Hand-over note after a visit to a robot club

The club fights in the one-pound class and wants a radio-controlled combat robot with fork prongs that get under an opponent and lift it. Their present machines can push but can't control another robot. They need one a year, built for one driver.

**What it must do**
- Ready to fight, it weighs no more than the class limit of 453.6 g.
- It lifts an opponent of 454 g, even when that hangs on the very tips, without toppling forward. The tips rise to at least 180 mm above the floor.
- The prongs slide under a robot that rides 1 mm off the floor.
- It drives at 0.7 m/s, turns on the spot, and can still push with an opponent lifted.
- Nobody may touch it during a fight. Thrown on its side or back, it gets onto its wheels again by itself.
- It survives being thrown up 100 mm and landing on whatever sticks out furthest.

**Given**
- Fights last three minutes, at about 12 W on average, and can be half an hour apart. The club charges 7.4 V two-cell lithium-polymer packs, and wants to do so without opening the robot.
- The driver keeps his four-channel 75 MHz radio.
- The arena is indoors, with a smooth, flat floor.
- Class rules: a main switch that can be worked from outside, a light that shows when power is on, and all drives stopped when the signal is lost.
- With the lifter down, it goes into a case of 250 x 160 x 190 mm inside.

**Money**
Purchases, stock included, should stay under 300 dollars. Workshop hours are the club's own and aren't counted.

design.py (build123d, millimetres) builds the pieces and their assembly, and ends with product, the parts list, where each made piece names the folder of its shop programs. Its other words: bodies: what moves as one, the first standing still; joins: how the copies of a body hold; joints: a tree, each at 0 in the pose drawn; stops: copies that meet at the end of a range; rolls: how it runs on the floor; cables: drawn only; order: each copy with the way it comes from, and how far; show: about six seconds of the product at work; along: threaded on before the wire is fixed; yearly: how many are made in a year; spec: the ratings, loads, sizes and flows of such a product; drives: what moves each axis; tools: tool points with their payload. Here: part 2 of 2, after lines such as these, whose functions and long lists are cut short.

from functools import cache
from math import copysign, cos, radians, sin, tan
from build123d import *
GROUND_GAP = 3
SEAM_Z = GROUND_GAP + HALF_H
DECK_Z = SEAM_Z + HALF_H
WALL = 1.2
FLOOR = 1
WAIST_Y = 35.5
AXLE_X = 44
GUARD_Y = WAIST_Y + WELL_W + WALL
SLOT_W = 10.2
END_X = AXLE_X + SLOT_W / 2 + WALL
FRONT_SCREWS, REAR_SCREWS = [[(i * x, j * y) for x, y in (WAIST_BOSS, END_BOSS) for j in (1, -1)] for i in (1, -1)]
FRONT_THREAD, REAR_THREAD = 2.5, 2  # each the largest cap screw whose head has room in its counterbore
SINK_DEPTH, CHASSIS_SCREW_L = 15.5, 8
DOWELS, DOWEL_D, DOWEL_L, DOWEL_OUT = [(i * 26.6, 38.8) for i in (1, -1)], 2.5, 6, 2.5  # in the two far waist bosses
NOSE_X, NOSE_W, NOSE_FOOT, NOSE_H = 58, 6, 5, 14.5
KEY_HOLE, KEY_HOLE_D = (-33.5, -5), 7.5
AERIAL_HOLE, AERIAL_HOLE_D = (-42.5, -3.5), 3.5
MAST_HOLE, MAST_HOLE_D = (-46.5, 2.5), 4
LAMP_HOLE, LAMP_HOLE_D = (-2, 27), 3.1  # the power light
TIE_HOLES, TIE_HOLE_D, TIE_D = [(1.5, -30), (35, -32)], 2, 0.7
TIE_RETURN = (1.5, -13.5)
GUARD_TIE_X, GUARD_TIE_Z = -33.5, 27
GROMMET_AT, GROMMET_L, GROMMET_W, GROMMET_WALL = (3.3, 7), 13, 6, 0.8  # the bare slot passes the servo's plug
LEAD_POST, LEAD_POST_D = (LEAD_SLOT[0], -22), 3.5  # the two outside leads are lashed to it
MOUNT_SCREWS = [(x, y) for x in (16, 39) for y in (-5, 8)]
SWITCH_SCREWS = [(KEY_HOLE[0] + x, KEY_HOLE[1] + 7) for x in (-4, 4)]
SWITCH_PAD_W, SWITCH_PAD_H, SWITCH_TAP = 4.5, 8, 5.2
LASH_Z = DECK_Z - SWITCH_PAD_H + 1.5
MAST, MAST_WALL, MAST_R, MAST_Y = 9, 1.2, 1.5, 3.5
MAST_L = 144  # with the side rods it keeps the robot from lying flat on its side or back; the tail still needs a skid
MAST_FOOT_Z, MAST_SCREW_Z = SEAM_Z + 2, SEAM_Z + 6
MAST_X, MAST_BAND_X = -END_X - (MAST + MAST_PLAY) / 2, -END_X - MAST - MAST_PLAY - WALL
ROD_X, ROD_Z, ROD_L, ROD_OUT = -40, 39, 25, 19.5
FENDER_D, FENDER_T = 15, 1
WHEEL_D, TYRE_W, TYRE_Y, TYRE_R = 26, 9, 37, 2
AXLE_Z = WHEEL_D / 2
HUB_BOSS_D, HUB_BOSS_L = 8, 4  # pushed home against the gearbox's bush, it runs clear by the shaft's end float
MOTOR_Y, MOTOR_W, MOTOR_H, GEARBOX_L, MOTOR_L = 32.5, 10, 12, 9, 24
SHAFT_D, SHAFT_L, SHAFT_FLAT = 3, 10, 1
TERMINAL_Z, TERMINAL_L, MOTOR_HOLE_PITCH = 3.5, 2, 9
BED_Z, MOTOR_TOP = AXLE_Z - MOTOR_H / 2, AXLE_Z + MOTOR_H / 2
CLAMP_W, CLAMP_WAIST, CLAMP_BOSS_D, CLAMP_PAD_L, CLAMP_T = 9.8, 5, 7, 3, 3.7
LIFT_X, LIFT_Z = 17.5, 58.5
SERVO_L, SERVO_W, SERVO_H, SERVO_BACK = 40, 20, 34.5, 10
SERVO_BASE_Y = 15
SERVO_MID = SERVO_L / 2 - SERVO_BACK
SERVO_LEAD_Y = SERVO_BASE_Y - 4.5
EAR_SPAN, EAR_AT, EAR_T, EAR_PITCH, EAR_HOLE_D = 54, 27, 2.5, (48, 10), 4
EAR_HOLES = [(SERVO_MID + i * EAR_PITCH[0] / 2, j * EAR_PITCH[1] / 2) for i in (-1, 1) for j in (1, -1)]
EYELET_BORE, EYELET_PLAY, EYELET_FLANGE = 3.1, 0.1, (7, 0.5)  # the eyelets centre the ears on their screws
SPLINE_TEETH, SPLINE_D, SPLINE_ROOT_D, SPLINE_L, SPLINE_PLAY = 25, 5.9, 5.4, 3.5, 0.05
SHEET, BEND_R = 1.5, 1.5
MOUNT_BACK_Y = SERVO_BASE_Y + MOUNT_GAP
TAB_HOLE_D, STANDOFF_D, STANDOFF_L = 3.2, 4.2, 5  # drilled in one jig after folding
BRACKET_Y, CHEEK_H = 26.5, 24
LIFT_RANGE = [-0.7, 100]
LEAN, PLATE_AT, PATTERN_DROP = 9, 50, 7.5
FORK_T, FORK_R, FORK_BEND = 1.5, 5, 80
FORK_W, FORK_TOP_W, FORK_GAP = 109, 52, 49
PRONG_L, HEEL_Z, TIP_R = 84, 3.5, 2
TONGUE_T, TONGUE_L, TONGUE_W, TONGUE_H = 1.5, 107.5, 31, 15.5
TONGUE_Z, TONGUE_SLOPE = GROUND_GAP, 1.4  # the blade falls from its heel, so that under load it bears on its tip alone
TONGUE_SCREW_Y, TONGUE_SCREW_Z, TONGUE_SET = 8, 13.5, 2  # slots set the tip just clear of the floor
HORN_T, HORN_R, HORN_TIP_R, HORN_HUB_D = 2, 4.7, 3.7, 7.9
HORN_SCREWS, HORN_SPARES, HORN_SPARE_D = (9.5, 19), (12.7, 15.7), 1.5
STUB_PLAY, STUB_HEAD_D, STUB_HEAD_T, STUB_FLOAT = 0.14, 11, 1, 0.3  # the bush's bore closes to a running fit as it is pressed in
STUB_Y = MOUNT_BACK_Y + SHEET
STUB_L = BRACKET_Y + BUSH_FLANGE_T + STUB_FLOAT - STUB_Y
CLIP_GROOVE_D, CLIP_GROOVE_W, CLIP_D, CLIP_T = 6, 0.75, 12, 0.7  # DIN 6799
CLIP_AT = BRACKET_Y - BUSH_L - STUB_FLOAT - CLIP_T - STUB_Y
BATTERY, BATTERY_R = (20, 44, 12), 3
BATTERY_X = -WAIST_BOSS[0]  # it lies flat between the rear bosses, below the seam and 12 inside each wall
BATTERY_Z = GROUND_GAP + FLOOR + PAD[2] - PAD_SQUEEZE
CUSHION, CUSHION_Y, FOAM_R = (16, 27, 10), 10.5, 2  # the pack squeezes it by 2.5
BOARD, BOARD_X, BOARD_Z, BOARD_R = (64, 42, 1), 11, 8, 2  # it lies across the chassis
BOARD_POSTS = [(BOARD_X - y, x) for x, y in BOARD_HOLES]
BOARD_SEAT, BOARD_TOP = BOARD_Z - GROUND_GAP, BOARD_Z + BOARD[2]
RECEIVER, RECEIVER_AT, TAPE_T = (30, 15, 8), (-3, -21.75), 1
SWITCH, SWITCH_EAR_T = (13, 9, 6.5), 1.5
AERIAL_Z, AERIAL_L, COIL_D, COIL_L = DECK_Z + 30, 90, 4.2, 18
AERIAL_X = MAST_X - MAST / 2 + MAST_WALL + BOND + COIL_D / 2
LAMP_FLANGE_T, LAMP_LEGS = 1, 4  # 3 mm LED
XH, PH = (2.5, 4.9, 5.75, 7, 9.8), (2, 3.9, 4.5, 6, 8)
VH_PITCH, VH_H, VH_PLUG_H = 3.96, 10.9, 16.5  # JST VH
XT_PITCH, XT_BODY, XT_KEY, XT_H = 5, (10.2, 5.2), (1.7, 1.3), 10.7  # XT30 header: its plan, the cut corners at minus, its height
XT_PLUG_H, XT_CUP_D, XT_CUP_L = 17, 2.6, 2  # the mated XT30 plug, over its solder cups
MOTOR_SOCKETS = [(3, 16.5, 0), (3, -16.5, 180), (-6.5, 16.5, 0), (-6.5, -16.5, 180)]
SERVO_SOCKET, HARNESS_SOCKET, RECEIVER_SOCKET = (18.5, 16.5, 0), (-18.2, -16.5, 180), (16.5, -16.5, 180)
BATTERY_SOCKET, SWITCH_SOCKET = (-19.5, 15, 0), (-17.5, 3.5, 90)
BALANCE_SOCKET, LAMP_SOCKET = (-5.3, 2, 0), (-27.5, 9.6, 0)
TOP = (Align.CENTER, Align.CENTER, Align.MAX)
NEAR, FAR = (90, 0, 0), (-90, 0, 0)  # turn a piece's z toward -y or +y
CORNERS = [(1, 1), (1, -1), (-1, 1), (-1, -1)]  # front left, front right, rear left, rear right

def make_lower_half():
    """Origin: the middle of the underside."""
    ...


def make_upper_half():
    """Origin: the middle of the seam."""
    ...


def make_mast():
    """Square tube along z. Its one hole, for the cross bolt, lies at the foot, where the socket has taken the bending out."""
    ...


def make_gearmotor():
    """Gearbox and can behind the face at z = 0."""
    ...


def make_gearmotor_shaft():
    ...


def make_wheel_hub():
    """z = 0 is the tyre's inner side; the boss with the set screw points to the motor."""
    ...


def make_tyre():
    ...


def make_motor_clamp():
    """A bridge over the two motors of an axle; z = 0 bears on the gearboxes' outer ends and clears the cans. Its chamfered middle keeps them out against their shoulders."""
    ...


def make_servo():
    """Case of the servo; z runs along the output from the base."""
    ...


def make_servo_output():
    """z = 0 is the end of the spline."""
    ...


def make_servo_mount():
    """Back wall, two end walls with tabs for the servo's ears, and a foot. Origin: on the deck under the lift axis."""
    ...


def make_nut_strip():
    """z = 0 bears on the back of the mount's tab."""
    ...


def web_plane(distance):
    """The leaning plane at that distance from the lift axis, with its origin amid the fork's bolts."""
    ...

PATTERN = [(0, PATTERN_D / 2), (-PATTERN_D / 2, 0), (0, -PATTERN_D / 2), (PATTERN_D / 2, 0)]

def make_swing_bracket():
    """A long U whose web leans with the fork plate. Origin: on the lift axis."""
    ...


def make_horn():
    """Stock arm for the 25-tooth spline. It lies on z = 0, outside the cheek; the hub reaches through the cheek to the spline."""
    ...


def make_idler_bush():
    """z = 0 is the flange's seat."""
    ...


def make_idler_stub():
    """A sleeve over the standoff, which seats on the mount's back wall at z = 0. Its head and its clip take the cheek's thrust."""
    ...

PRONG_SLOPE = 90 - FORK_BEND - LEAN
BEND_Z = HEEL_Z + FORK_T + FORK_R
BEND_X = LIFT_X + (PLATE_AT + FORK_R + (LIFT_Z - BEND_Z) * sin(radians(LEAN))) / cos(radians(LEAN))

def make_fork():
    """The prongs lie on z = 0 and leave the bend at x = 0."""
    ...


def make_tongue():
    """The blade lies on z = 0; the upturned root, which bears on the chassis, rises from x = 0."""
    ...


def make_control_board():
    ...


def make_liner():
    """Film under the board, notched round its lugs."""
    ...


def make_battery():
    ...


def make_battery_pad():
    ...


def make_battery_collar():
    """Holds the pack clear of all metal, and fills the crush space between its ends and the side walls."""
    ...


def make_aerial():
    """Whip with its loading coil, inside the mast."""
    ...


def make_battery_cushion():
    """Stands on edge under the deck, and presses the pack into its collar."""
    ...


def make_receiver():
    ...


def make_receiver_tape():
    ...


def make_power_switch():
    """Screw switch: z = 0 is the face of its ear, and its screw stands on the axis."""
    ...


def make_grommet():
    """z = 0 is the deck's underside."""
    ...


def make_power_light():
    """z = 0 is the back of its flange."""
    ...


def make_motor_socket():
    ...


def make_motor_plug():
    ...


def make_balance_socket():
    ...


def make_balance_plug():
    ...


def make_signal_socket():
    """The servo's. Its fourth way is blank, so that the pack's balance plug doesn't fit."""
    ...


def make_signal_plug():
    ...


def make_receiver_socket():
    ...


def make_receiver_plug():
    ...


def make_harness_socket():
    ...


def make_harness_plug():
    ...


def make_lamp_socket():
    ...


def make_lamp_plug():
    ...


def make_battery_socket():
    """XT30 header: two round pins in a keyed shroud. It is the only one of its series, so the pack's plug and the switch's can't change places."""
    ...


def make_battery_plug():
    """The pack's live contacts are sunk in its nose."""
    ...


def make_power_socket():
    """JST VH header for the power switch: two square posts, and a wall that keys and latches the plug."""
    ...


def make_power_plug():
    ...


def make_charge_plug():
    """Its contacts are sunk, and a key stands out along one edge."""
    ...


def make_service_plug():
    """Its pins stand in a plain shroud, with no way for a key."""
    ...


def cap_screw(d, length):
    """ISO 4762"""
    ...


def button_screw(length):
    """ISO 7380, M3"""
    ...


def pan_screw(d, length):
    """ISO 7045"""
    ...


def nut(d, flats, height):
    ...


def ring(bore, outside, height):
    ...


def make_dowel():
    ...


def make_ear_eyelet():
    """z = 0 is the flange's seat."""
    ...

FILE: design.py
def make_stub_clip():
    """DIN 6799; it is open toward -x."""
    with BuildPart() as clip:
        with BuildSketch():
            Circle(CLIP_D / 2)
            Circle(CLIP_GROOVE_D / 2, mode=Mode.SUBTRACT)
            Rectangle(CLIP_D, 5.3, align=(Align.MAX, Align.CENTER), mode=Mode.SUBTRACT)
        extrude(amount=CLIP_T)
    return clip.part


def make_side_rod():
    with BuildPart() as rod:
        Cylinder(3 / 2, ROD_L, align=TOP)
    return rod.part


def make_set_screw():
    with BuildPart() as grub:
        Cylinder(1, 3, align=TOP)
    return grub.part


# ---------------------------------------------------------------- places

def across(x, y, z):
    """A place whose z points outward on the side where y lies."""
    return Location((x, y, z), FAR if y > 0 else NEAR)


def on_board(socket):
    x, y, angle = socket
    return BOARD_PLACE * Location((x, y, BOARD[2]), (0, 0, angle))


BOARD_PLACE = Location((BOARD_X, 0, BOARD_Z), (0, 0, 90))
LIFT = Location((LIFT_X, 0, LIFT_Z))
SERVO_PLACE = Location((LIFT_X, SERVO_BASE_Y, LIFT_Z), NEAR)
HORN_PLACE = Location((LIFT_X, -BRACKET_Y, LIFT_Z), NEAR)
FORK_PLACE = Location((BEND_X, 0, BEND_Z), (0, PRONG_SLOPE, 0)) * Pos(Z=-FORK_R - FORK_T)
FORK_BOLTS = [LIFT * web_plane(PLATE_AT).location * Pos(u, v) for u, v in PATTERN]
EARS = [SERVO_PLACE * Pos(x, y, EAR_AT) for x, y in EAR_HOLES]
MOTORS = [across(i * AXLE_X, j * MOTOR_Y, AXLE_Z) for i, j in CORNERS]
WHEELS = [across(i * AXLE_X, j * TYRE_Y, AXLE_Z) for i, j in CORNERS]
RODS = [across(ROD_X, j * GUARD_Y, ROD_Z) for j in (1, -1)]
LAMP_Z = DECK_Z - FLOOR - LAMP_FLANGE_T
SWITCH_PLACE = Location((*KEY_HOLE, DECK_Z - SWITCH_PAD_H))
RECEIVER_Z = DECK_Z - FLOOR - TAPE_T - RECEIVER[2]
CHARGE_PLACE = Plane(origin=(-34.5, -30.5, 58.5), x_dir=(-0.2, 1, 0), z_dir=(0, 0, 1)).location
SERVICE_PLACE = Plane(origin=(-44, -36.5, 68.5), x_dir=(5, 0.6, 3), z_dir=(0, 1, -0.2)).location
FLIP = Rot(180, 0, 0)

if __name__ == "__main__":
    assembly = Compound(children=[
        Location((0, 0, GROUND_GAP)) * make_lower_half(),  # Lower half-1
        Location((0, 0, SEAM_Z)) * make_upper_half(),  # Upper half-1
        *[Location((x, y, SEAM_Z + DOWEL_OUT - DOWEL_L)) * make_dowel() for x, y in DOWELS],  # Dowel
        *[Location((x, y, DECK_Z - SINK_DEPTH)) * cap_screw(FRONT_THREAD, CHASSIS_SCREW_L) for x, y in FRONT_SCREWS],  # Chassis screw
        *[Location((x, y, DECK_Z - SINK_DEPTH)) * cap_screw(REAR_THREAD, CHASSIS_SCREW_L) for x, y in REAR_SCREWS],  # Rear chassis screw
        Location((NOSE_X, 0, TONGUE_Z), (0, TONGUE_SLOPE, 0)) * make_tongue(),  # Tongue-1
        *[Location((NOSE_X + TONGUE_T, j * TONGUE_SCREW_Y, TONGUE_SCREW_Z), (0, 90, 0)) * button_screw(8) for j in (1, -1)],  # Tongue screw
        Location((MAST_X, MAST_Y, MAST_FOOT_Z)) * make_mast(),  # Mast-1
        Location((MAST_BAND_X, MAST_Y, MAST_SCREW_Z), (0, -90, 0)) * cap_screw(2, 16),  # Mast screw-1
        Location((WALL - END_X, MAST_Y, MAST_SCREW_Z), (0, 90, 0)) * nut(2, 4, 1.6),  # Mast nut-1
        *[at * Pos(Z=ROD_OUT) * make_side_rod() for at in RODS],  # Side rod
        *[at * Pos(Z=-WALL - FENDER_T) * FLIP * nut(3, 5.5, 2.4) for at in RODS],  # Rod inner nut
        *[at * Pos(Z=z) * ring(3.2, FENDER_D, FENDER_T) for at in RODS for z in (-WALL - FENDER_T, 0)],  # Fender washer
        *[at * Pos(Z=FENDER_T) * nut(3, 5.5, 2.4) for at in RODS],  # Rod nut
        *[at * make_gearmotor() for at in MOTORS],  # Gearmotor
        *[at * make_gearmotor_shaft() for at in MOTORS],  # Gearmotor shaft
        *[at * make_wheel_hub() for at in WHEELS],  # Wheel hub
        *[at * make_tyre() for at in WHEELS],  # Tyre
        *[at * Location((SHAFT_FLAT + 3, 0, -HUB_BOSS_L / 2), (0, 90, 0)) * make_set_screw() for at in WHEELS],  # Hub set screw
        *[Location((i * AXLE_X, 0, MOTOR_TOP)) * make_motor_clamp() for i in (1, -1)],  # Motor clamp
        *[Location((i * AXLE_X, 0, MOTOR_TOP + CLAMP_T)) * cap_screw(2.5, 8) for i in (1, -1)],  # Clamp screw
        Location((LIFT_X, 0, DECK_Z)) * make_servo_mount(),  # Servo mount-1
        *[Location((x, y, DECK_Z + SHEET)) * button_screw(6) for x, y in MOUNT_SCREWS],  # Mount screw
        SERVO_PLACE * make_servo(),  # Servo-1
        HORN_PLACE * make_servo_output(),  # Servo output-1
        *[at * Pos(Z=EAR_T) * make_ear_eyelet() for at in EARS],  # Ear eyelet
        *[at * Pos(Z=EAR_T + EYELET_FLANGE[1]) * pan_screw(3, 8) for at in EARS],  # Ear screw
        *[SERVO_PLACE * Pos(SERVO_MID + i * EAR_PITCH[0] / 2, 0, EAR_AT - SHEET) * make_nut_strip() for i in (-1, 1)],  # Nut strip
        LIFT * make_swing_bracket(),  # Swing bracket-1
        HORN_PLACE * make_horn(),  # Horn-1
        HORN_PLACE * Pos(Z=HORN_T) * pan_screw(3, 6),  # Spline screw-1
        *[HORN_PLACE * Pos(x, 0, HORN_T) * ring(2.2, 5, 0.3) for x in HORN_SCREWS],  # Horn washer
        *[HORN_PLACE * Pos(x, 0, HORN_T + 0.3) * cap_screw(2, 6) for x in HORN_SCREWS],  # Horn screw
        *[HORN_PLACE * Pos(x, 0, -SHEET) * FLIP * nut(2, 4, 1.6) for x in HORN_SCREWS],  # Horn nut
        across(LIFT_X, MOUNT_BACK_Y, LIFT_Z) * ring(3, STANDOFF_D, STANDOFF_L),  # Standoff-1
        across(LIFT_X, BRACKET_Y, LIFT_Z) * FLIP * make_idler_bush(),  # Idler bush-1
        across(LIFT_X, STUB_Y, LIFT_Z) * make_idler_stub(),  # Idler stub-1
        across(LIFT_X, STUB_Y + STUB_L + STUB_HEAD_T, LIFT_Z) * button_screw(12),  # Stub screw-1
        across(LIFT_X, STUB_Y + CLIP_AT, LIFT_Z) * Rot(Z=-90) * make_stub_clip(),  # Stub clip-1
        FORK_PLACE * make_fork(),  # Fork-1
        *[at * Pos(Z=-FORK_T - SHEET) * FLIP * button_screw(8) for at in FORK_BOLTS],  # Fork bolt
        *[at * ring(3.2, 9, 0.8) for at in FORK_BOLTS[:2]],  # Fork washer
        *[at * Pos(Z=0.8 * (k < 2)) * nut(3, 5.5, 2.4) for k, at in enumerate(FORK_BOLTS)],  # Fork nut
        BOARD_PLACE * Pos(Z=FLOOR - BOARD_SEAT) * make_liner(),  # Liner-1
        BOARD_PLACE * make_control_board(),  # Control board-1
        *[Location((x, y, BOARD_TOP)) * pan_screw(2.5, 5) for x, y in BOARD_POSTS],  # Board screw
        *[on_board(at) * make_motor_socket() for at in MOTOR_SOCKETS],  # Motor socket
        *[on_board(at) * make_motor_plug() for at in MOTOR_SOCKETS],  # Motor plug
        on_board(SERVO_SOCKET) * make_signal_socket(),  # Signal socket-1
        on_board(SERVO_SOCKET) * make_signal_plug(),  # Signal plug-1
        on_board(BALANCE_SOCKET) * make_balance_socket(),  # Balance socket-1
        on_board(BALANCE_SOCKET) * make_balance_plug(),  # Balance plug-1
        on_board(HARNESS_SOCKET) * make_harness_socket(),  # Harness socket-1
        on_board(HARNESS_SOCKET) * make_harness_plug(),  # Harness plug-1
        on_board(LAMP_SOCKET) * make_lamp_socket(),  # Lamp socket-1
        on_board(LAMP_SOCKET) * make_lamp_plug(),  # Lamp plug-1
        on_board(RECEIVER_SOCKET) * make_receiver_socket(),  # Receiver socket-1
        on_board(RECEIVER_SOCKET) * make_receiver_plug(),  # Receiver plug-1
        on_board(BATTERY_SOCKET) * make_battery_socket(),  # Battery socket-1
        on_board(BATTERY_SOCKET) * make_battery_plug(),  # Battery plug-1
        on_board(SWITCH_SOCKET) * make_power_socket(),  # Power socket-1
        on_board(SWITCH_SOCKET) * make_power_plug(),  # Power plug-1
        Location((BATTERY_X, 0, BATTERY_Z)) * make_battery(),  # Battery-1
        Location((BATTERY_X, 0, GROUND_GAP + FLOOR)) * make_battery_pad(),  # Battery pad-1
        Location((BATTERY_X, 0, GROUND_GAP + FLOOR)) * make_battery_collar(),  # Battery collar-1
        Location((AERIAL_X, MAST_Y, AERIAL_Z)) * make_aerial(),  # Aerial-1
        Location((BATTERY_X, CUSHION_Y + CUSHION[2] / 2, DECK_Z - FLOOR - CUSHION[1] / 2), NEAR) * make_battery_cushion(),  # Battery cushion-1
        Location((*RECEIVER_AT, RECEIVER_Z)) * make_receiver(),  # Receiver-1
        Location((*RECEIVER_AT, RECEIVER_Z + RECEIVER[2])) * make_receiver_tape(),  # Receiver tape-1
        SWITCH_PLACE * make_power_switch(),  # Power switch-1
        *[Location((x, y, DECK_Z - SWITCH_PAD_H - SWITCH_EAR_T)) * FLIP * cap_screw(2, 6) for x, y in SWITCH_SCREWS],  # Switch screw
        Location((*GROMMET_AT, DECK_Z - FLOOR)) * make_grommet(),  # Grommet-1
        Location((*LAMP_HOLE, LAMP_Z)) * make_power_light(),  # Power light-1
        CHARGE_PLACE * make_charge_plug(),  # Charge plug-1
        SERVICE_PLACE * make_service_plug(),  # Service plug-1
    ])


def copies(piece, *numbers):
    return [f"{piece}-{n}" for n in numbers]


def lead(colours, d, *stations):
    """Wires side by side. A station is a point, the step from wire to wire there, and the direction if it is fixed."""
    return [{"d": d, "finish": f"{colour} plastic",
             "through": [["chassis", [p + (k - (len(colours) - 1) / 2) * s for p, s in zip(point, step)], *map(list, way)] for point, step, *way in stations]}
            for k, colour in enumerate(colours)]


def plug_top(socket, way, height=XH[-1], pitch=XH[0], along=0):
    """The station where a lead leaves (way = 1) or enters (-1) its plug on the board, that far along the row from its middle."""
    plane = Plane(on_board(socket) * Pos(along, 0, height))
    return tuple(plane.origin), tuple(plane.x_dir * pitch), (0, 0, way)


def motor_lead(corner, socket, *between):
    i, j = corner
    y = j * (MOTOR_Y - MOTOR_L - TERMINAL_L / 2)
    return lead(PAIR, 0.9, ((i * (AXLE_X - 0.75), y, AXLE_Z), (0, 0, 2 * TERMINAL_Z), (-i, 0, 0)),
                ((i * (AXLE_X - 4.5), y, AXLE_Z + 3.5), (i * 1.1, 0, 6), UP), *between, plug_top(socket, -1))


def pack_end(x, step):
    """The station where a lead leaves the pack's near end, just above the collar."""
    return (BATTERY_X + x, -BATTERY[1] / 2, BATTERY_Z + BATTERY[2] - 2), (step, 0, 0), RIGHT


def at_plug(place, way):
    """The station where a flat lead enters an outside plug."""
    plane = Plane(place)
    return tuple(plane.origin), tuple(plane.x_dir * -1.4), tuple(plane.z_dir * way)


def at_post(side):
    """The station where an outside lead is lashed to the post."""
    return (LEAD_POST[0] + side * 2.1, LEAD_POST[1] - LEAD_POST_D / 2 - 0.8, LASH_Z), (-1.4, 0, 0), UP


def lashing():
    """Lacing cord round the post and both outside leads."""
    loop = [(0, 2.3), (-2, 1.2), (-4.7, -2.4), (-3.5, -3.8), (3.5, -3.8), (4.7, -2.4), (2, 1.2), (0.5, 2.3)]
    return tie(*[(LEAD_POST[0] + x, LEAD_POST[1] + y, LASH_Z) for x, y in loop], finish="black plastic")


def tie(*points, finish="blackened steel"):
    return {"d": TIE_D, "finish": finish, "through": [["chassis", list(point)] for point in points]}


def receiver_tie():
    """Over the deck and round the receiver."""
    (x, near), far, over, under = TIE_HOLES[0], TIE_RETURN[1], DECK_Z + TIE_D, RECEIVER_Z - TIE_D
    return tie((x, near, DECK_Z - 3), (x, near, DECK_Z - 0.5), (x, near + 2, over), (x, far - 2, over), (x, far, DECK_Z - 0.5), (x, far, under + 1),
               (x, far - 2, under), (x, near + 2, under), (x, near, under + 1), (x, near, DECK_Z - 4))


def window_tie():
    """Over the deck's edge and back through the front window."""
    (x, y), outside, post = TIE_HOLES[1], -WAIST_Y - TIE_D, AXLE_X - SLOT_W / 2
    return tie((x, y, DECK_Z - 3), (x, y - 0.2, DECK_Z), (x + 0.8, y - 2, DECK_Z + TIE_D), (x + 1.8, outside, DECK_Z - 0.5), (post + 1, outside, 30),
               (post + 1.5, -WAIST_Y + 1, 27), (post, y - 0.5, 30), (x, y, DECK_Z - 4))


def steps(*pieces, way=(0, 0, 1), travel=45):
    return [{"put": put if isinstance(put, list) else [put], "from": list(way), "travel": travel} for put in pieces]


def wheel_drive(n, j):
    """Tyre bonded to its hub, the hub pushed home on its gearmotor, and the whole laid in its cradle against the shoulder."""
    return [{"group": f"drive {n}", "steps": [{"put": [f"Wheel hub-{n}"]}, *steps(f"Tyre-{n}", [f"Gearmotor-{n}", f"Gearmotor shaft-{n}"], way=(0, -j, 0), travel=20),
                                              *steps(f"Hub set screw-{n}", way=FRONT, travel=15)]}, *steps(f"@drive {n}")]


def side_rod(n, j):
    inward = {"path": [[0, -j * 4.5, 0], [0, 0, 20]]}
    return [*steps(f"Side rod-{n}", way=(0, j, 0), travel=30), {"put": [f"Fender washer-{2 * n - 1}"], **inward}, {"put": [f"Rod inner nut-{n}"], **inward},
            *steps(f"Fender washer-{2 * n}", f"Rod nut-{n}", way=(0, j, 0), travel=25)]


PAIR, TRIO = ("black", "red"), ("black", "red", "white")
WHEEL_NAMES = ["front left wheel", "front right wheel", "rear left wheel", "rear right wheel"]
PLATE_OUT = (cos(radians(LEAN)), 0, sin(radians(LEAN)))
PLATE_IN = tuple(-v for v in PLATE_OUT)
UP, DOWN, FRONT, REAR, LEFT, RIGHT = (0, 0, 1), (0, 0, -1), (1, 0, 0), (-1, 0, 0), (0, 1, 0), (0, -1, 0)
SOCKETS = copies("Motor socket", 1, 2, 3, 4) + [f"{name} socket-1" for name in ("Battery", "Power", "Signal", "Receiver", "Balance", "Harness", "Lamp")]
PLUGS = [name.replace("socket", "plug") for name in SOCKETS]
ALU, SHEET_ALU, STRONG_ALU = "aluminium 6061-T6", "aluminium 5052-H32", "aluminium 7075-T6"
SERVO = "standard servo 5 V, 1.5 N m, metal gears 300:1, with potentiometer"
GEARMOTOR = "N20 gear motor 6 V 50:1, 590 rpm, 0.08 N m, suppressed with 100 nF"

product = {
    "name": "Antweight combat robot with fork lifter",
    "yearly": 1,
    "pieces": {
        "Lower half": {"folder": "lower_half", "material": ALU, "finish": "aluminium"},
        "Upper half": {"folder": "upper_half", "material": ALU, "finish": "aluminium"},
        "Tongue": {"folder": "tongue", "material": SHEET_ALU, "finish": "#7568a8 paint"},
        "Fork": {"folder": "fork", "material": SHEET_ALU, "finish": "#1c2f7c paint"},
        "Swing bracket": {"folder": "swing_bracket", "material": SHEET_ALU, "finish": "#2b282f anodised aluminium"},
        "Servo mount": {"folder": "servo_mount", "material": SHEET_ALU, "finish": "#2b282f anodised aluminium"},
        "Nut strip": {"folder": "nut_strip", "material": STRONG_ALU, "finish": "aluminium"},
        "Idler bush": {"folder": "idler_bush", "material": "acetal (POM)", "finish": "black plastic"},
        "Idler stub": {"folder": "idler_stub", "material": STRONG_ALU, "finish": "aluminium"},
        "Wheel hub": {"folder": "wheel_hub", "material": ALU, "finish": "aluminium"},
        "Tyre": {"folder": "tyre", "material": "rubber NR", "finish": "black rubber"},
        "Motor clamp": {"folder": "motor_clamp", "material": STRONG_ALU, "finish": "aluminium"},
        "Mast": {"folder": "mast", "material": "PC", "finish": "white plastic"},
        "Liner": {"folder": "liner", "material": "PET", "finish": "clear"},
        "Battery pad": {"folder": "battery_pad", "material": "foam", "finish": "dark grey foam"},
        "Battery collar": {"folder": "battery_collar", "material": "foam", "finish": "dark grey foam"},
        "Battery cushion": {"folder": "battery_cushion", "material": "foam", "finish": "dark grey foam"},
        "Receiver tape": {"folder": "receiver_tape", "material": "foam", "finish": "white foam"},
        "Control board": {"folder": "control_board", "material": "FR4", "finish": "green"},
        "Servo": {"bought": SERVO, "finish": "black plastic", "grams": 52},
        "Servo output": {"bought": SERVO, "finish": "brass", "material": "brass", "grams": 3,
                         "threads": [{"male": False, "d": 3, "pitch": 0.5, "from": [0, 0, 0], "to": [0, 0, -6]}]},
        "Horn": {"bought": "aluminium servo arm, 25T spline, 19 long", "finish": "#2f6fb0 anodised aluminium", "material": ALU},
        # The capacitor across each motor's terminals is not drawn
        "Gearmotor": {"bought": GEARMOTOR, "finish": "steel", "material": "steel", "grams": 9},
        "Gearmotor shaft": {"bought": GEARMOTOR, "finish": "steel", "material": "steel", "grams": 0.8},
        "Battery": {"bought": "protected LiPo battery 2S 7.4 V 0.3 Ah 35C, with a 10 A protection circuit ahead of both leads", "finish": "blue plastic", "grams": 19},
        "Receiver": {"bought": "four-channel micro radio receiver 75 MHz 5 V", "finish": "black plastic", "grams": 4},
        "Aerial": {"bought": "base-loaded whip antenna 75 MHz", "finish": "copper", "material": "copper", "grams": 1},
        # A hex key turns the switch's screw through the hole in the deck; screw and body are drawn as one, switched on
        "Power switch": {"bought": "screw power switch 20 A", "finish": "white plastic", "grams": 2.2},
        "Power light": {"bought": "LED 3", "finish": "red plastic"},
        "Grommet": {"bought": "split rubber grommet for a 6 x 13 slot", "finish": "black rubber", "material": "rubber"},
        "Motor socket": {"bought": "JST XH socket B2B-XH-A, 3 A", "finish": "white plastic", "grams": 0.25},
        "Motor plug": {"bought": "JST XH plug XHP-2, 3 A", "finish": "white plastic", "grams": 0.2},
        "Balance socket": {"bought": "JST XH socket B3B-XH-A, 3 A", "finish": "white plastic", "grams": 0.35},
        "Balance plug": {"bought": "JST XH plug XHP-3, 3 A", "finish": "white plastic", "grams": 0.3},
        "Signal socket": {"bought": "JST XH socket B4B-XH-A, 3 A", "finish": "white plastic", "grams": 0.45},
        "Signal plug": {"bought": "JST XH plug XHP-4, 3 A", "finish": "white plastic", "grams": 0.35},
        "Harness socket": {"bought": "JST PH socket B6B-PH-K, 2 A", "finish": "white plastic", "grams": 0.35},
        "Harness plug": {"bought": "JST PH plug PHR-6, 2 A", "finish": "white plastic", "grams": 0.35},
        "Lamp socket": {"bought": "JST PH socket B2B-PH-K, 2 A", "finish": "white plastic", "grams": 0.15},
        "Lamp plug": {"bought": "JST PH plug PHR-2, 2 A", "finish": "white plastic", "grams": 0.15},
        "Receiver socket": {"bought": "JST XH socket B5B-XH-A, 3 A", "finish": "white plastic", "grams": 0.5},
        "Receiver plug": {"bought": "JST XH plug XHP-5, 3 A", "finish": "white plastic", "grams": 0.45},
        "Battery socket": {"bought": "Amass XT30 socket XT30UPB-M, 15 A", "finish": "yellow plastic", "grams": 0.9},
        "Battery plug": {"bought": "Amass XT30 plug XT30U-F, 15 A", "finish": "yellow plastic", "grams": 1},
        "Power socket": {"bought": "JST VH socket B2P-VH, 10 A", "finish": "white plastic", "grams": 0.6},
        "Power plug": {"bought": "JST VH plug VHR-2N, 10 A", "finish": "white plastic", "grams": 0.7},
        "Charge plug": {"bought": "three-pin servo plug, J type with key, 2.54 pitch, with sunk sockets", "finish": "black plastic", "grams": 0.5},
        "Service plug": {"bought": "three-pin servo plug, JR type, 2.54 pitch, with pins in a shroud without keyway", "finish": "black plastic", "grams": 0.6},
        # Screws that pass through or beside plastics have a nylon patch, since thread lock would crack them
        "Dowel": {"bought": "ISO2338 2.5x6"},
        "Chassis screw": {"bought": f"ISO4762 M{FRONT_THREAD}x{CHASSIS_SCREW_L} thread lock", "finish": "blackened steel"},
        "Rear chassis screw": {"bought": f"ISO4762 M{REAR_THREAD}x{CHASSIS_SCREW_L} thread lock", "finish": "blackened steel"},
        "Clamp screw": {"bought": "ISO4762 M2.5x8 thread lock", "finish": "blackened steel"},
        "Tongue screw": {"bought": "ISO7380 M3x8 thread lock"},
        "Mount screw": {"bought": "ISO7380 M3x6 thread lock"},
        "Fork bolt": {"bought": "ISO7380 M3x8 thread lock", "finish": "blackened steel"},
        "Stub screw": {"bought": "ISO7380 M3x12 nylon patch"},
        "Mast screw": {"bought": "ISO4762 M2x16 nylon patch"},
        "Switch screw": {"bought": "ISO4762 M2x6 nylon patch"},
        "Horn screw": {"bought": "ISO4762 M2x6 thread lock", "finish": "stainless steel"},
        "Side rod": {"bought": f"ROD M3x{ROD_L} thread lock", "finish": "blackened steel"},
        "Rod inner nut": {"bought": "ISO4032 M3", "finish": "blackened steel"},
        "Ear screw": {"bought": "ISO7045 M3x8 nylon patch"},
        "Spline screw": {"bought": "ISO7045 M3x6 nylon patch"},
        "Board screw": {"bought": "nylon pan head screw M2.5 x 5", "finish": "white plastic", "material": "PA6",
                        "threads": [{"male": True, "d": 2.5, "pitch": 0.45, "from": [0, 0, 0], "to": [0, 0, -5]}]},
        "Hub set screw": {"bought": "ISO4026 M2x3 thread lock"},
        "Rod nut": {"bought": "ISO4032 M3"},
        "Fork nut": {"bought": "ISO4032 M3"},
        "Horn nut": {"bought": "ISO4032 M2"},
        "Mast nut": {"bought": "ISO4032 M2"},
        "Ear eyelet": {"bought": "flanged brass servo eyelet 3.1 x 3.9 x 2.4", "finish": "zinc steel", "material": "brass"},
        "Stub clip": {"bought": "DIN6799 6"},
        "Horn washer": {"bought": "ISO7089 M2"},
        "Fork washer": {"bought": "large washer ISO 7093 M3, 3.2 x 9 x 0.8", "finish": "zinc steel", "material": "steel"},
        "Fender washer": {"bought": "fender washer 3.2 x 15 x 1", "finish": "zinc steel", "material": "steel"},
        "Standoff": {"bought": "STANDOFF M3x5"},
    },
    "bodies": {
        "chassis": ["Lower half-1"],
        "fork": ["Swing bracket-1", "Fork-1", "Horn-1", "Servo output-1", "Spline screw-1", "Idler bush-1", *copies("Horn washer", 1, 2), *copies("Horn screw", 1, 2),
                 *copies("Horn nut", 1, 2), *copies("Fork bolt", 1, 2, 3, 4), *copies("Fork washer", 1, 2), *copies("Fork nut", 1, 2, 3, 4)],
        **{name: [f"{piece}-{n}" for piece in ("Wheel hub", "Tyre", "Gearmotor shaft", "Hub set screw")] for n, name in enumerate(WHEEL_NAMES, 1)},
    },
    "joins": [
        *[[dowel, "Lower half-1", "press"] for dowel in copies("Dowel", 1, 2)],
        *[[f"Tyre-{n}", f"Wheel hub-{n}", "glue"] for n in (1, 2, 3, 4)],
        ["Idler bush-1", "Swing bracket-1", "press"],
        # The standoff is self-clinching: the sheet flows into its groove, which is not drawn
        ["Standoff-1", "Servo mount-1", "press"],
        ["Stub clip-1", "Idler stub-1", "snap"],
        ["Power light-1", "Upper half-1", "glue"],
        ["Liner-1", "Lower half-1", "glue"],
        ["Battery pad-1", "Lower half-1", "glue"],
        ["Battery collar-1", "Lower half-1", "glue"],
        ["Aerial-1", "Mast-1", "glue"],
        ["Battery cushion-1", "Upper half-1", "glue"],
        ["Receiver tape-1", "Upper half-1", "glue"],
        ["Receiver-1", "Receiver tape-1", "glue"],
        # The sockets are soldered by pins that pass through the board, and are not drawn
        *[[socket, "Control board-1", "solder"] for socket in SOCKETS],
        # The plugs are no press fits: their sprung contacts hold them, alone (XT30) or with a detent (XH, PH) or latch (VH), and they come off by hand
        *[[plug, socket, "press"] for plug, socket in zip(PLUGS, SOCKETS)],
    ],
    "joints": [
        # Below, the bracket's foot lands on the deck and takes a ram off the servo's gears; the upper end is an end point of the controller's, with no stop
        {"name": "lift", "type": "hinge", "on": "chassis", "moves": "fork", "at": [LIFT_X, 0, LIFT_Z], "axis": [0, -1, 0], "range": LIFT_RANGE},
        *[{"name": name, "type": "hinge", "on": "chassis", "moves": name, "at": [i * AXLE_X, j * (TYRE_Y + TYRE_W / 2), AXLE_Z], "axis": [0, 1, 0]}
          for name, (i, j) in zip(WHEEL_NAMES, CORNERS)],
    ],
    "stops": [{"joint": "lift", "at": LIFT_RANGE[0], "between": ["Swing bracket-1", "Upper half-1"]}],
    "drives": [
        # A hobby servo has no lasting rating: "rated" is half its stall torque, which it bears for the seconds of a lift
        {"joint": "lift", "by": ["Servo-1", "Servo output-1"], "rated": 0.75, "peak": 1.5, "speed": 300, "brake": False},
        *[{"joint": name, "by": [f"Gearmotor-{n}", f"Gearmotor shaft-{n}"], "rated": 0.02, "peak": 0.08, "speed": 3540, "brake": False} for n, name in enumerate(WHEEL_NAMES, 1)],
    ],
    "tools": [{"on": "Fork-1", "at": [BEND_X + PRONG_L / 2, 0, HEEL_Z + FORK_T], "payload_kg": 0.454}],
    "rolls": {"along": [1, 0, 0], "wheels": [[name, f"Tyre-{n}"] for n, name in enumerate(WHEEL_NAMES, 1)]},
    # Supply: the pack gives 7.4 V through its own 10 A protection, its XT30 plug, the board's 7 A fuse and the screw switch on its VH plug; opening the switch stops every drive.
    # Motor rail: 7.4 V; a bridge for each gearmotor, limited to 1.5 A, and a pair of wires to it. The firmware holds the mean at the motors to 6 V.
    # The power light hangs on this rail, 8 mA, and burns whenever the switch is closed.
    # 5 V rail: 3 A from the board's step-down converter, for the servo (2 A at stall, with its own potentiometer and driver), receiver and controller.
    # The converter runs whenever the switch is closed, and rides through sags to 5.3 V. Under 6.4 V the controller throttles the wheels; the pack's protection ends a deep discharge.
    # Signals: throttle, steering and lift from the receiver; the firmware stops the drives when they fail. It is loaded through the service lead, and is not part of this design.
    # Charging, 0.3 A: the pack's balance lead plugs into the board, and goes on to the charge plug through a 1 A fuse in plus and in the cell tap, apart from every other circuit.
    # Each lead between board and deck has a loop of slack, so that the deck swings right open about its near edge, and stands there with all of them plugged in.
    "cables": [
        *motor_lead(CORNERS[0], MOTOR_SOCKETS[0], ((33, 8.5, 23), (0, 0.8, 0.8)), ((12, 6, 23.5), (0, 1.1, 0)), ((-1, 3, 23.5), (0, 1.6, 0), REAR)),
        *motor_lead(CORNERS[1], MOTOR_SOCKETS[1], ((35, -2, 24), (-0.5, -0.5, 0.9)), ((30.5, 2.5, 23.5), (-0.5, -1.4, 0))),
        *motor_lead(CORNERS[2], MOTOR_SOCKETS[2], ((-35.5, 3, 22.5), (0, 0.8, 0.8)), ((-22, -3.5, 22.5), (0, 1.1, 0)), ((-10, -6.5, 23.5), (0, 1.6, 0), FRONT)),
        *motor_lead(CORNERS[3], MOTOR_SOCKETS[3], ((-34, -10, 22), (0, -0.8, 0.8)), ((-5, -12, 21), (0, -1.1, 0), FRONT), ((14, -11, 21.5), (0, -1.1, 0)), ((23.5, -6.5, 23), (0, -1.6, 0))),
        *lead(PAIR, 1.6, pack_end(5, -2), ((-17.5, -26.5, 21), (-2, 0, 0), UP), ((-10, -21, 30), (-1.2, 2.8, 0)), plug_top(BATTERY_SOCKET, -1, XT_PLUG_H, XT_PITCH)),
        *lead(("black", "white", "red"), 0.9, pack_end(-3, 1.2), ((-27, -26, 19.5), (1.2, 0, 0), UP), ((-22, -16, 24.5), (0.9, -0.5, 0)), ((-8, -10.5, 26.5), (0, 0, 1)),
              ((4, -5.3, 24.5), (0, 1.6, 0)), plug_top(BALANCE_SOCKET, -1)),
        *lead(("red", "red"), 1.6, ((KEY_HOLE[0] + SWITCH[0] / 2 + 2, KEY_HOLE[1], DECK_Z - SWITCH_PAD_H - SWITCH_EAR_T), (0, VH_PITCH, 0), FRONT),
              ((20, -5, 32), (0, 2, 0), FRONT), ((27, -11.5, 31), (2, 0, 0), RIGHT), ((19, -17.5, 30.5), (0, -2, 0), REAR), plug_top(SWITCH_SOCKET, -1, VH_PLUG_H, -VH_PITCH)),
        *lead(TRIO, 1.1, *[((x, SERVO_LEAD_Y, z), (0, 1.15, 0), way) for x, z, way in (
                  (LIFT_X - SERVO_BACK, LIFT_Z, REAR), (GROMMET_AT[0], LIFT_Z - 4.5, DOWN), (GROMMET_AT[0], DECK_Z - 3, DOWN), (8, 35.5, FRONT),
                  (38, 35.5, FRONT), (42, 31.5, DOWN), (38, 27.5, REAR))], ((15, 14, 27.5), (0, 1.15, 0)),
              *[((x, 18.5, z), (0, 1.15, 0), way) for x, z, way in ((-16, 29, REAR), (-19.5, 25.5, DOWN), (-16, 22, FRONT), (-10, 23.5, FRONT))], plug_top(SERVO_SOCKET, -1, along=-XH[0] / 2)),

        *lead(("black", "red", "white", "yellow", "blue"), 0.8, ((RECEIVER_AT[0] + RECEIVER[0] / 2, RECEIVER_AT[1], 37), (0, -0.9, 0), FRONT),
              ((38, -21.5, 36), (0, -0.9, 0), FRONT), ((46, -13, 34), (0.9, 0, 0), LEFT), ((46, 20, 32), (0.9, 0, 0), LEFT), ((40, 26, 30), (0, 0.9, 0), REAR),
              ((31, 19, 26), (0, 0.9, 0)), plug_top(RECEIVER_SOCKET, -1, pitch=-XH[0])),
        *lead(PAIR, 0.8, ((*LAMP_HOLE, LAMP_Z - LAMP_LEGS), (-2.54, 0, 0), DOWN), ((-8, 29, 32.5), (0, 0, 1), REAR), ((-15, 26, 32.5), (0, 0, 1), RIGHT),
              ((-8, 23, 32.5), (0, 0, 1), FRONT), ((13, 20, 32), (0, 0, 1)), ((18.5, 8, 31), (0, 0, 1), RIGHT), ((18.5, -5, 28), (0, 0, 1)),
              ((16, -22, 24), (0, 0, 1)), ((6, -27.5, 22), (0, 1.2, 0), REAR), plug_top(LAMP_SOCKET, -1, PH[-1], PH[0])),
        *lead(TRIO[::-1], 1.3, plug_top(HARNESS_SOCKET, 1, PH[-1], PH[0], -1.5 * PH[0]), ((33, -14, 24), (0, -1.4, 0), FRONT), ((39, -20, 25.5), (-1.4, 0, 0), RIGHT),
              ((25, -30.5, 26.5), (0, 1.4, 0), REAR), ((-18, -30.5, 26.5), (0, 1.4, 0), REAR), ((-28, -27.5, 30), (-1.2, 0.9, 0)), at_post(-1),
              ((-31, -29, 44), (-0.9, -1.1, 0)), at_plug(CHARGE_PLACE, 1)),
        *lead(TRIO, 1.3, plug_top(HARNESS_SOCKET, 1, PH[-1], PH[0], 1.5 * PH[0]), ((30.5, -19.5, 24.5), (0, -1.4, 0)), ((34.5, -24, 29), (-1.4, 0, 0), RIGHT),
              ((26, -30.5, 29.5), (0, 1.4, 0), REAR), ((-14, -30.5, 29.5), (0, 1.4, 0), REAR), ((-23, -27.5, 31.5), (-1.2, 0.9, 0)), at_post(1),
              ((-26.5, -26.5, 44), (-1.3, 0, -0.4)), ((-34, -27, 50.5), (-0.8, 0, -1.1)), ((-43.5, -39, 59.5), (-1.2, 0, -0.7)),
              ((-44, -42.5, 65), (-1.2, 0, -0.7), (0, 0.1, 1)), at_plug(SERVICE_PLACE, 1)),
        # The aerial wire is woven through two holes in the deck, which take its pull, and goes up the mast from the open foot
        *lead(("black",), 0.8, *[(point, (0, 0, 0), *way) for point, *way in [
            ((RECEIVER_AT[0] - RECEIVER[0] / 2, -16, 37), REAR), ((-36, -13.5, 37),), ((*AERIAL_HOLE, DECK_Z - 1), (0, 0.2, 1)),
            ((-44.5, -0.5, DECK_Z + 2),), ((*MAST_HOLE, DECK_Z - 1), DOWN), ((-43.5, MAST_Y + 0.5, 28), DOWN), ((WALL / 2 - END_X, MAST_Y + 0.9, SEAM_Z + 0.7), REAR),
            ((MAST_X, MAST_Y + 1.6, MAST_SCREW_Z - 1), UP), ((MAST_X, MAST_Y + 1.6, DECK_Z), UP), ((AERIAL_X, MAST_Y, AERIAL_Z), UP)]]),
        # These four carry no current: they are a lacing cord and three tie wires, whose knots and twists are not drawn
        lashing(), receiver_tie(), window_tie(),
        tie((GUARD_TIE_X, -GUARD_Y + 2 * WALL, GUARD_TIE_Z), (GUARD_TIE_X, -GUARD_Y - 1, GUARD_TIE_Z + 0.3), (GUARD_TIE_X + 1.5, -GUARD_Y - 2, GUARD_TIE_Z + 5)),
    ],
    "order": [
        {"put": ["Lower half-1"]},
        *steps(copies("Dowel", 1, 2)),
        *steps("Tongue-1", copies("Tongue screw", 1, 2), way=FRONT, travel=20),
        *[step for n, (i, j) in enumerate(CORNERS, 1) for step in wheel_drive(n, j)],
        *steps(copies("Motor clamp", 1, 2), copies("Clamp screw", 1, 2), "Liner-1", "Battery pad-1", "Battery collar-1"),
        {"group": "board", "steps": [{"put": ["Control board-1"]}, *steps(SOCKETS)]},
        # Each plug comes on its lead; those that hang on the deck go in while it stands beside the lower half, just before it is swung shut
        *steps("@board", copies("Board screw", 1, 2, 3, 4), "Battery-1", PLUGS),
        {"group": "deck", "steps": [
            {"put": ["Upper half-1"]},
            *side_rod(1, 1), *side_rod(2, -1),
            *steps("Mast-1"), *steps("Mast screw-1", way=REAR, travel=20), *steps("Mast nut-1", way=FRONT, travel=6),
            *steps("Battery cushion-1", "Receiver tape-1", "Receiver-1", "Power switch-1", copies("Switch screw", 1, 2), "Power light-1", way=DOWN),
            *steps("Aerial-1", travel=110),
            {"group": "mount", "steps": [{"put": ["Servo mount-1"]}, *steps("Standoff-1", way=RIGHT, travel=10)]},
            *steps("@mount", copies("Mount screw", 1, 2, 3, 4)),
            *steps(["Servo-1", "Servo output-1"], copies("Nut strip", 1, 2)),
            *steps(copies("Ear eyelet", 1, 2, 3, 4), copies("Ear screw", 1, 2, 3, 4), way=RIGHT),
            *steps("Grommet-1", way=DOWN),
        ]},
        # The two outside plugs are on their leads too: they are passed up through the slot, and the leads lashed, while the deck is still apart
        *steps("@deck", copies("Chassis screw", 1, 2, 3, 4) + copies("Rear chassis screw", 1, 2, 3, 4), ["Charge plug-1"], ["Service plug-1"]),
        {"group": "lifter", "steps": [
            {"put": ["Swing bracket-1"]},
            *steps("Idler bush-1", way=LEFT, travel=10),
            *steps("Horn-1", copies("Horn washer", 1, 2), copies("Horn screw", 1, 2), way=RIGHT, travel=15),
            *steps(copies("Horn nut", 1, 2), way=LEFT, travel=10),
            *steps("Fork-1", way=PLATE_OUT, travel=15),
            *steps(copies("Fork bolt", 1, 2, 3, 4), way=PLATE_IN, travel=15),
            *steps(copies("Fork washer", 1, 2), copies("Fork nut", 1, 2, 3, 4), way=PLATE_OUT, travel=15),
        ]},
        {"put": ["@lifter"], "path": [[0, -SPLINE_L - 0.3, 0], [60, 0, 10], [0, 0, 60]]},
        *steps("Spline screw-1", way=RIGHT, travel=15),
        # The stub goes in through the bush, which centres it on the servo's axis, and is tightened there
        *steps("Idler stub-1", "Stub screw-1", way=LEFT, travel=20),
        *steps("Stub clip-1", travel=25),
    ],
    "show": [
        {"move": {"roll": 90}, "seconds": 1},
        {"move": {"lift": 35}, "seconds": 0.8},
        {"move": {"roll": 160}, "seconds": 1},
        {"move": {"lift": 95}, "seconds": 0.8},
        {"move": {"lift": 0}, "seconds": 1},
        {"move": {"roll": 0}, "seconds": 1.4},
    ],
    "spec": {"grams": 454, "size": [228, 141, 169], "volts": 7.4, "watts": 12, "run_hours": 0.05,
             "loads": [{"on": "Fork-1", "newtons": 10, "way": list(DOWN), "at": [BEND_X + PRONG_L - 1, (FORK_W + FORK_GAP) / 4, HEEL_Z - 1]},  # one tip, with the servo stalled
                       {"on": "Mast-1", "newtons": 36, "way": list(FRONT), "at": [MAST_X, MAST_Y, MAST_FOOT_Z + MAST_L]},  # a fall of 100 mm onto the mast's tip, which springs aside
                       {"joint": "lift", "newton_metres": 1.5}]},
}
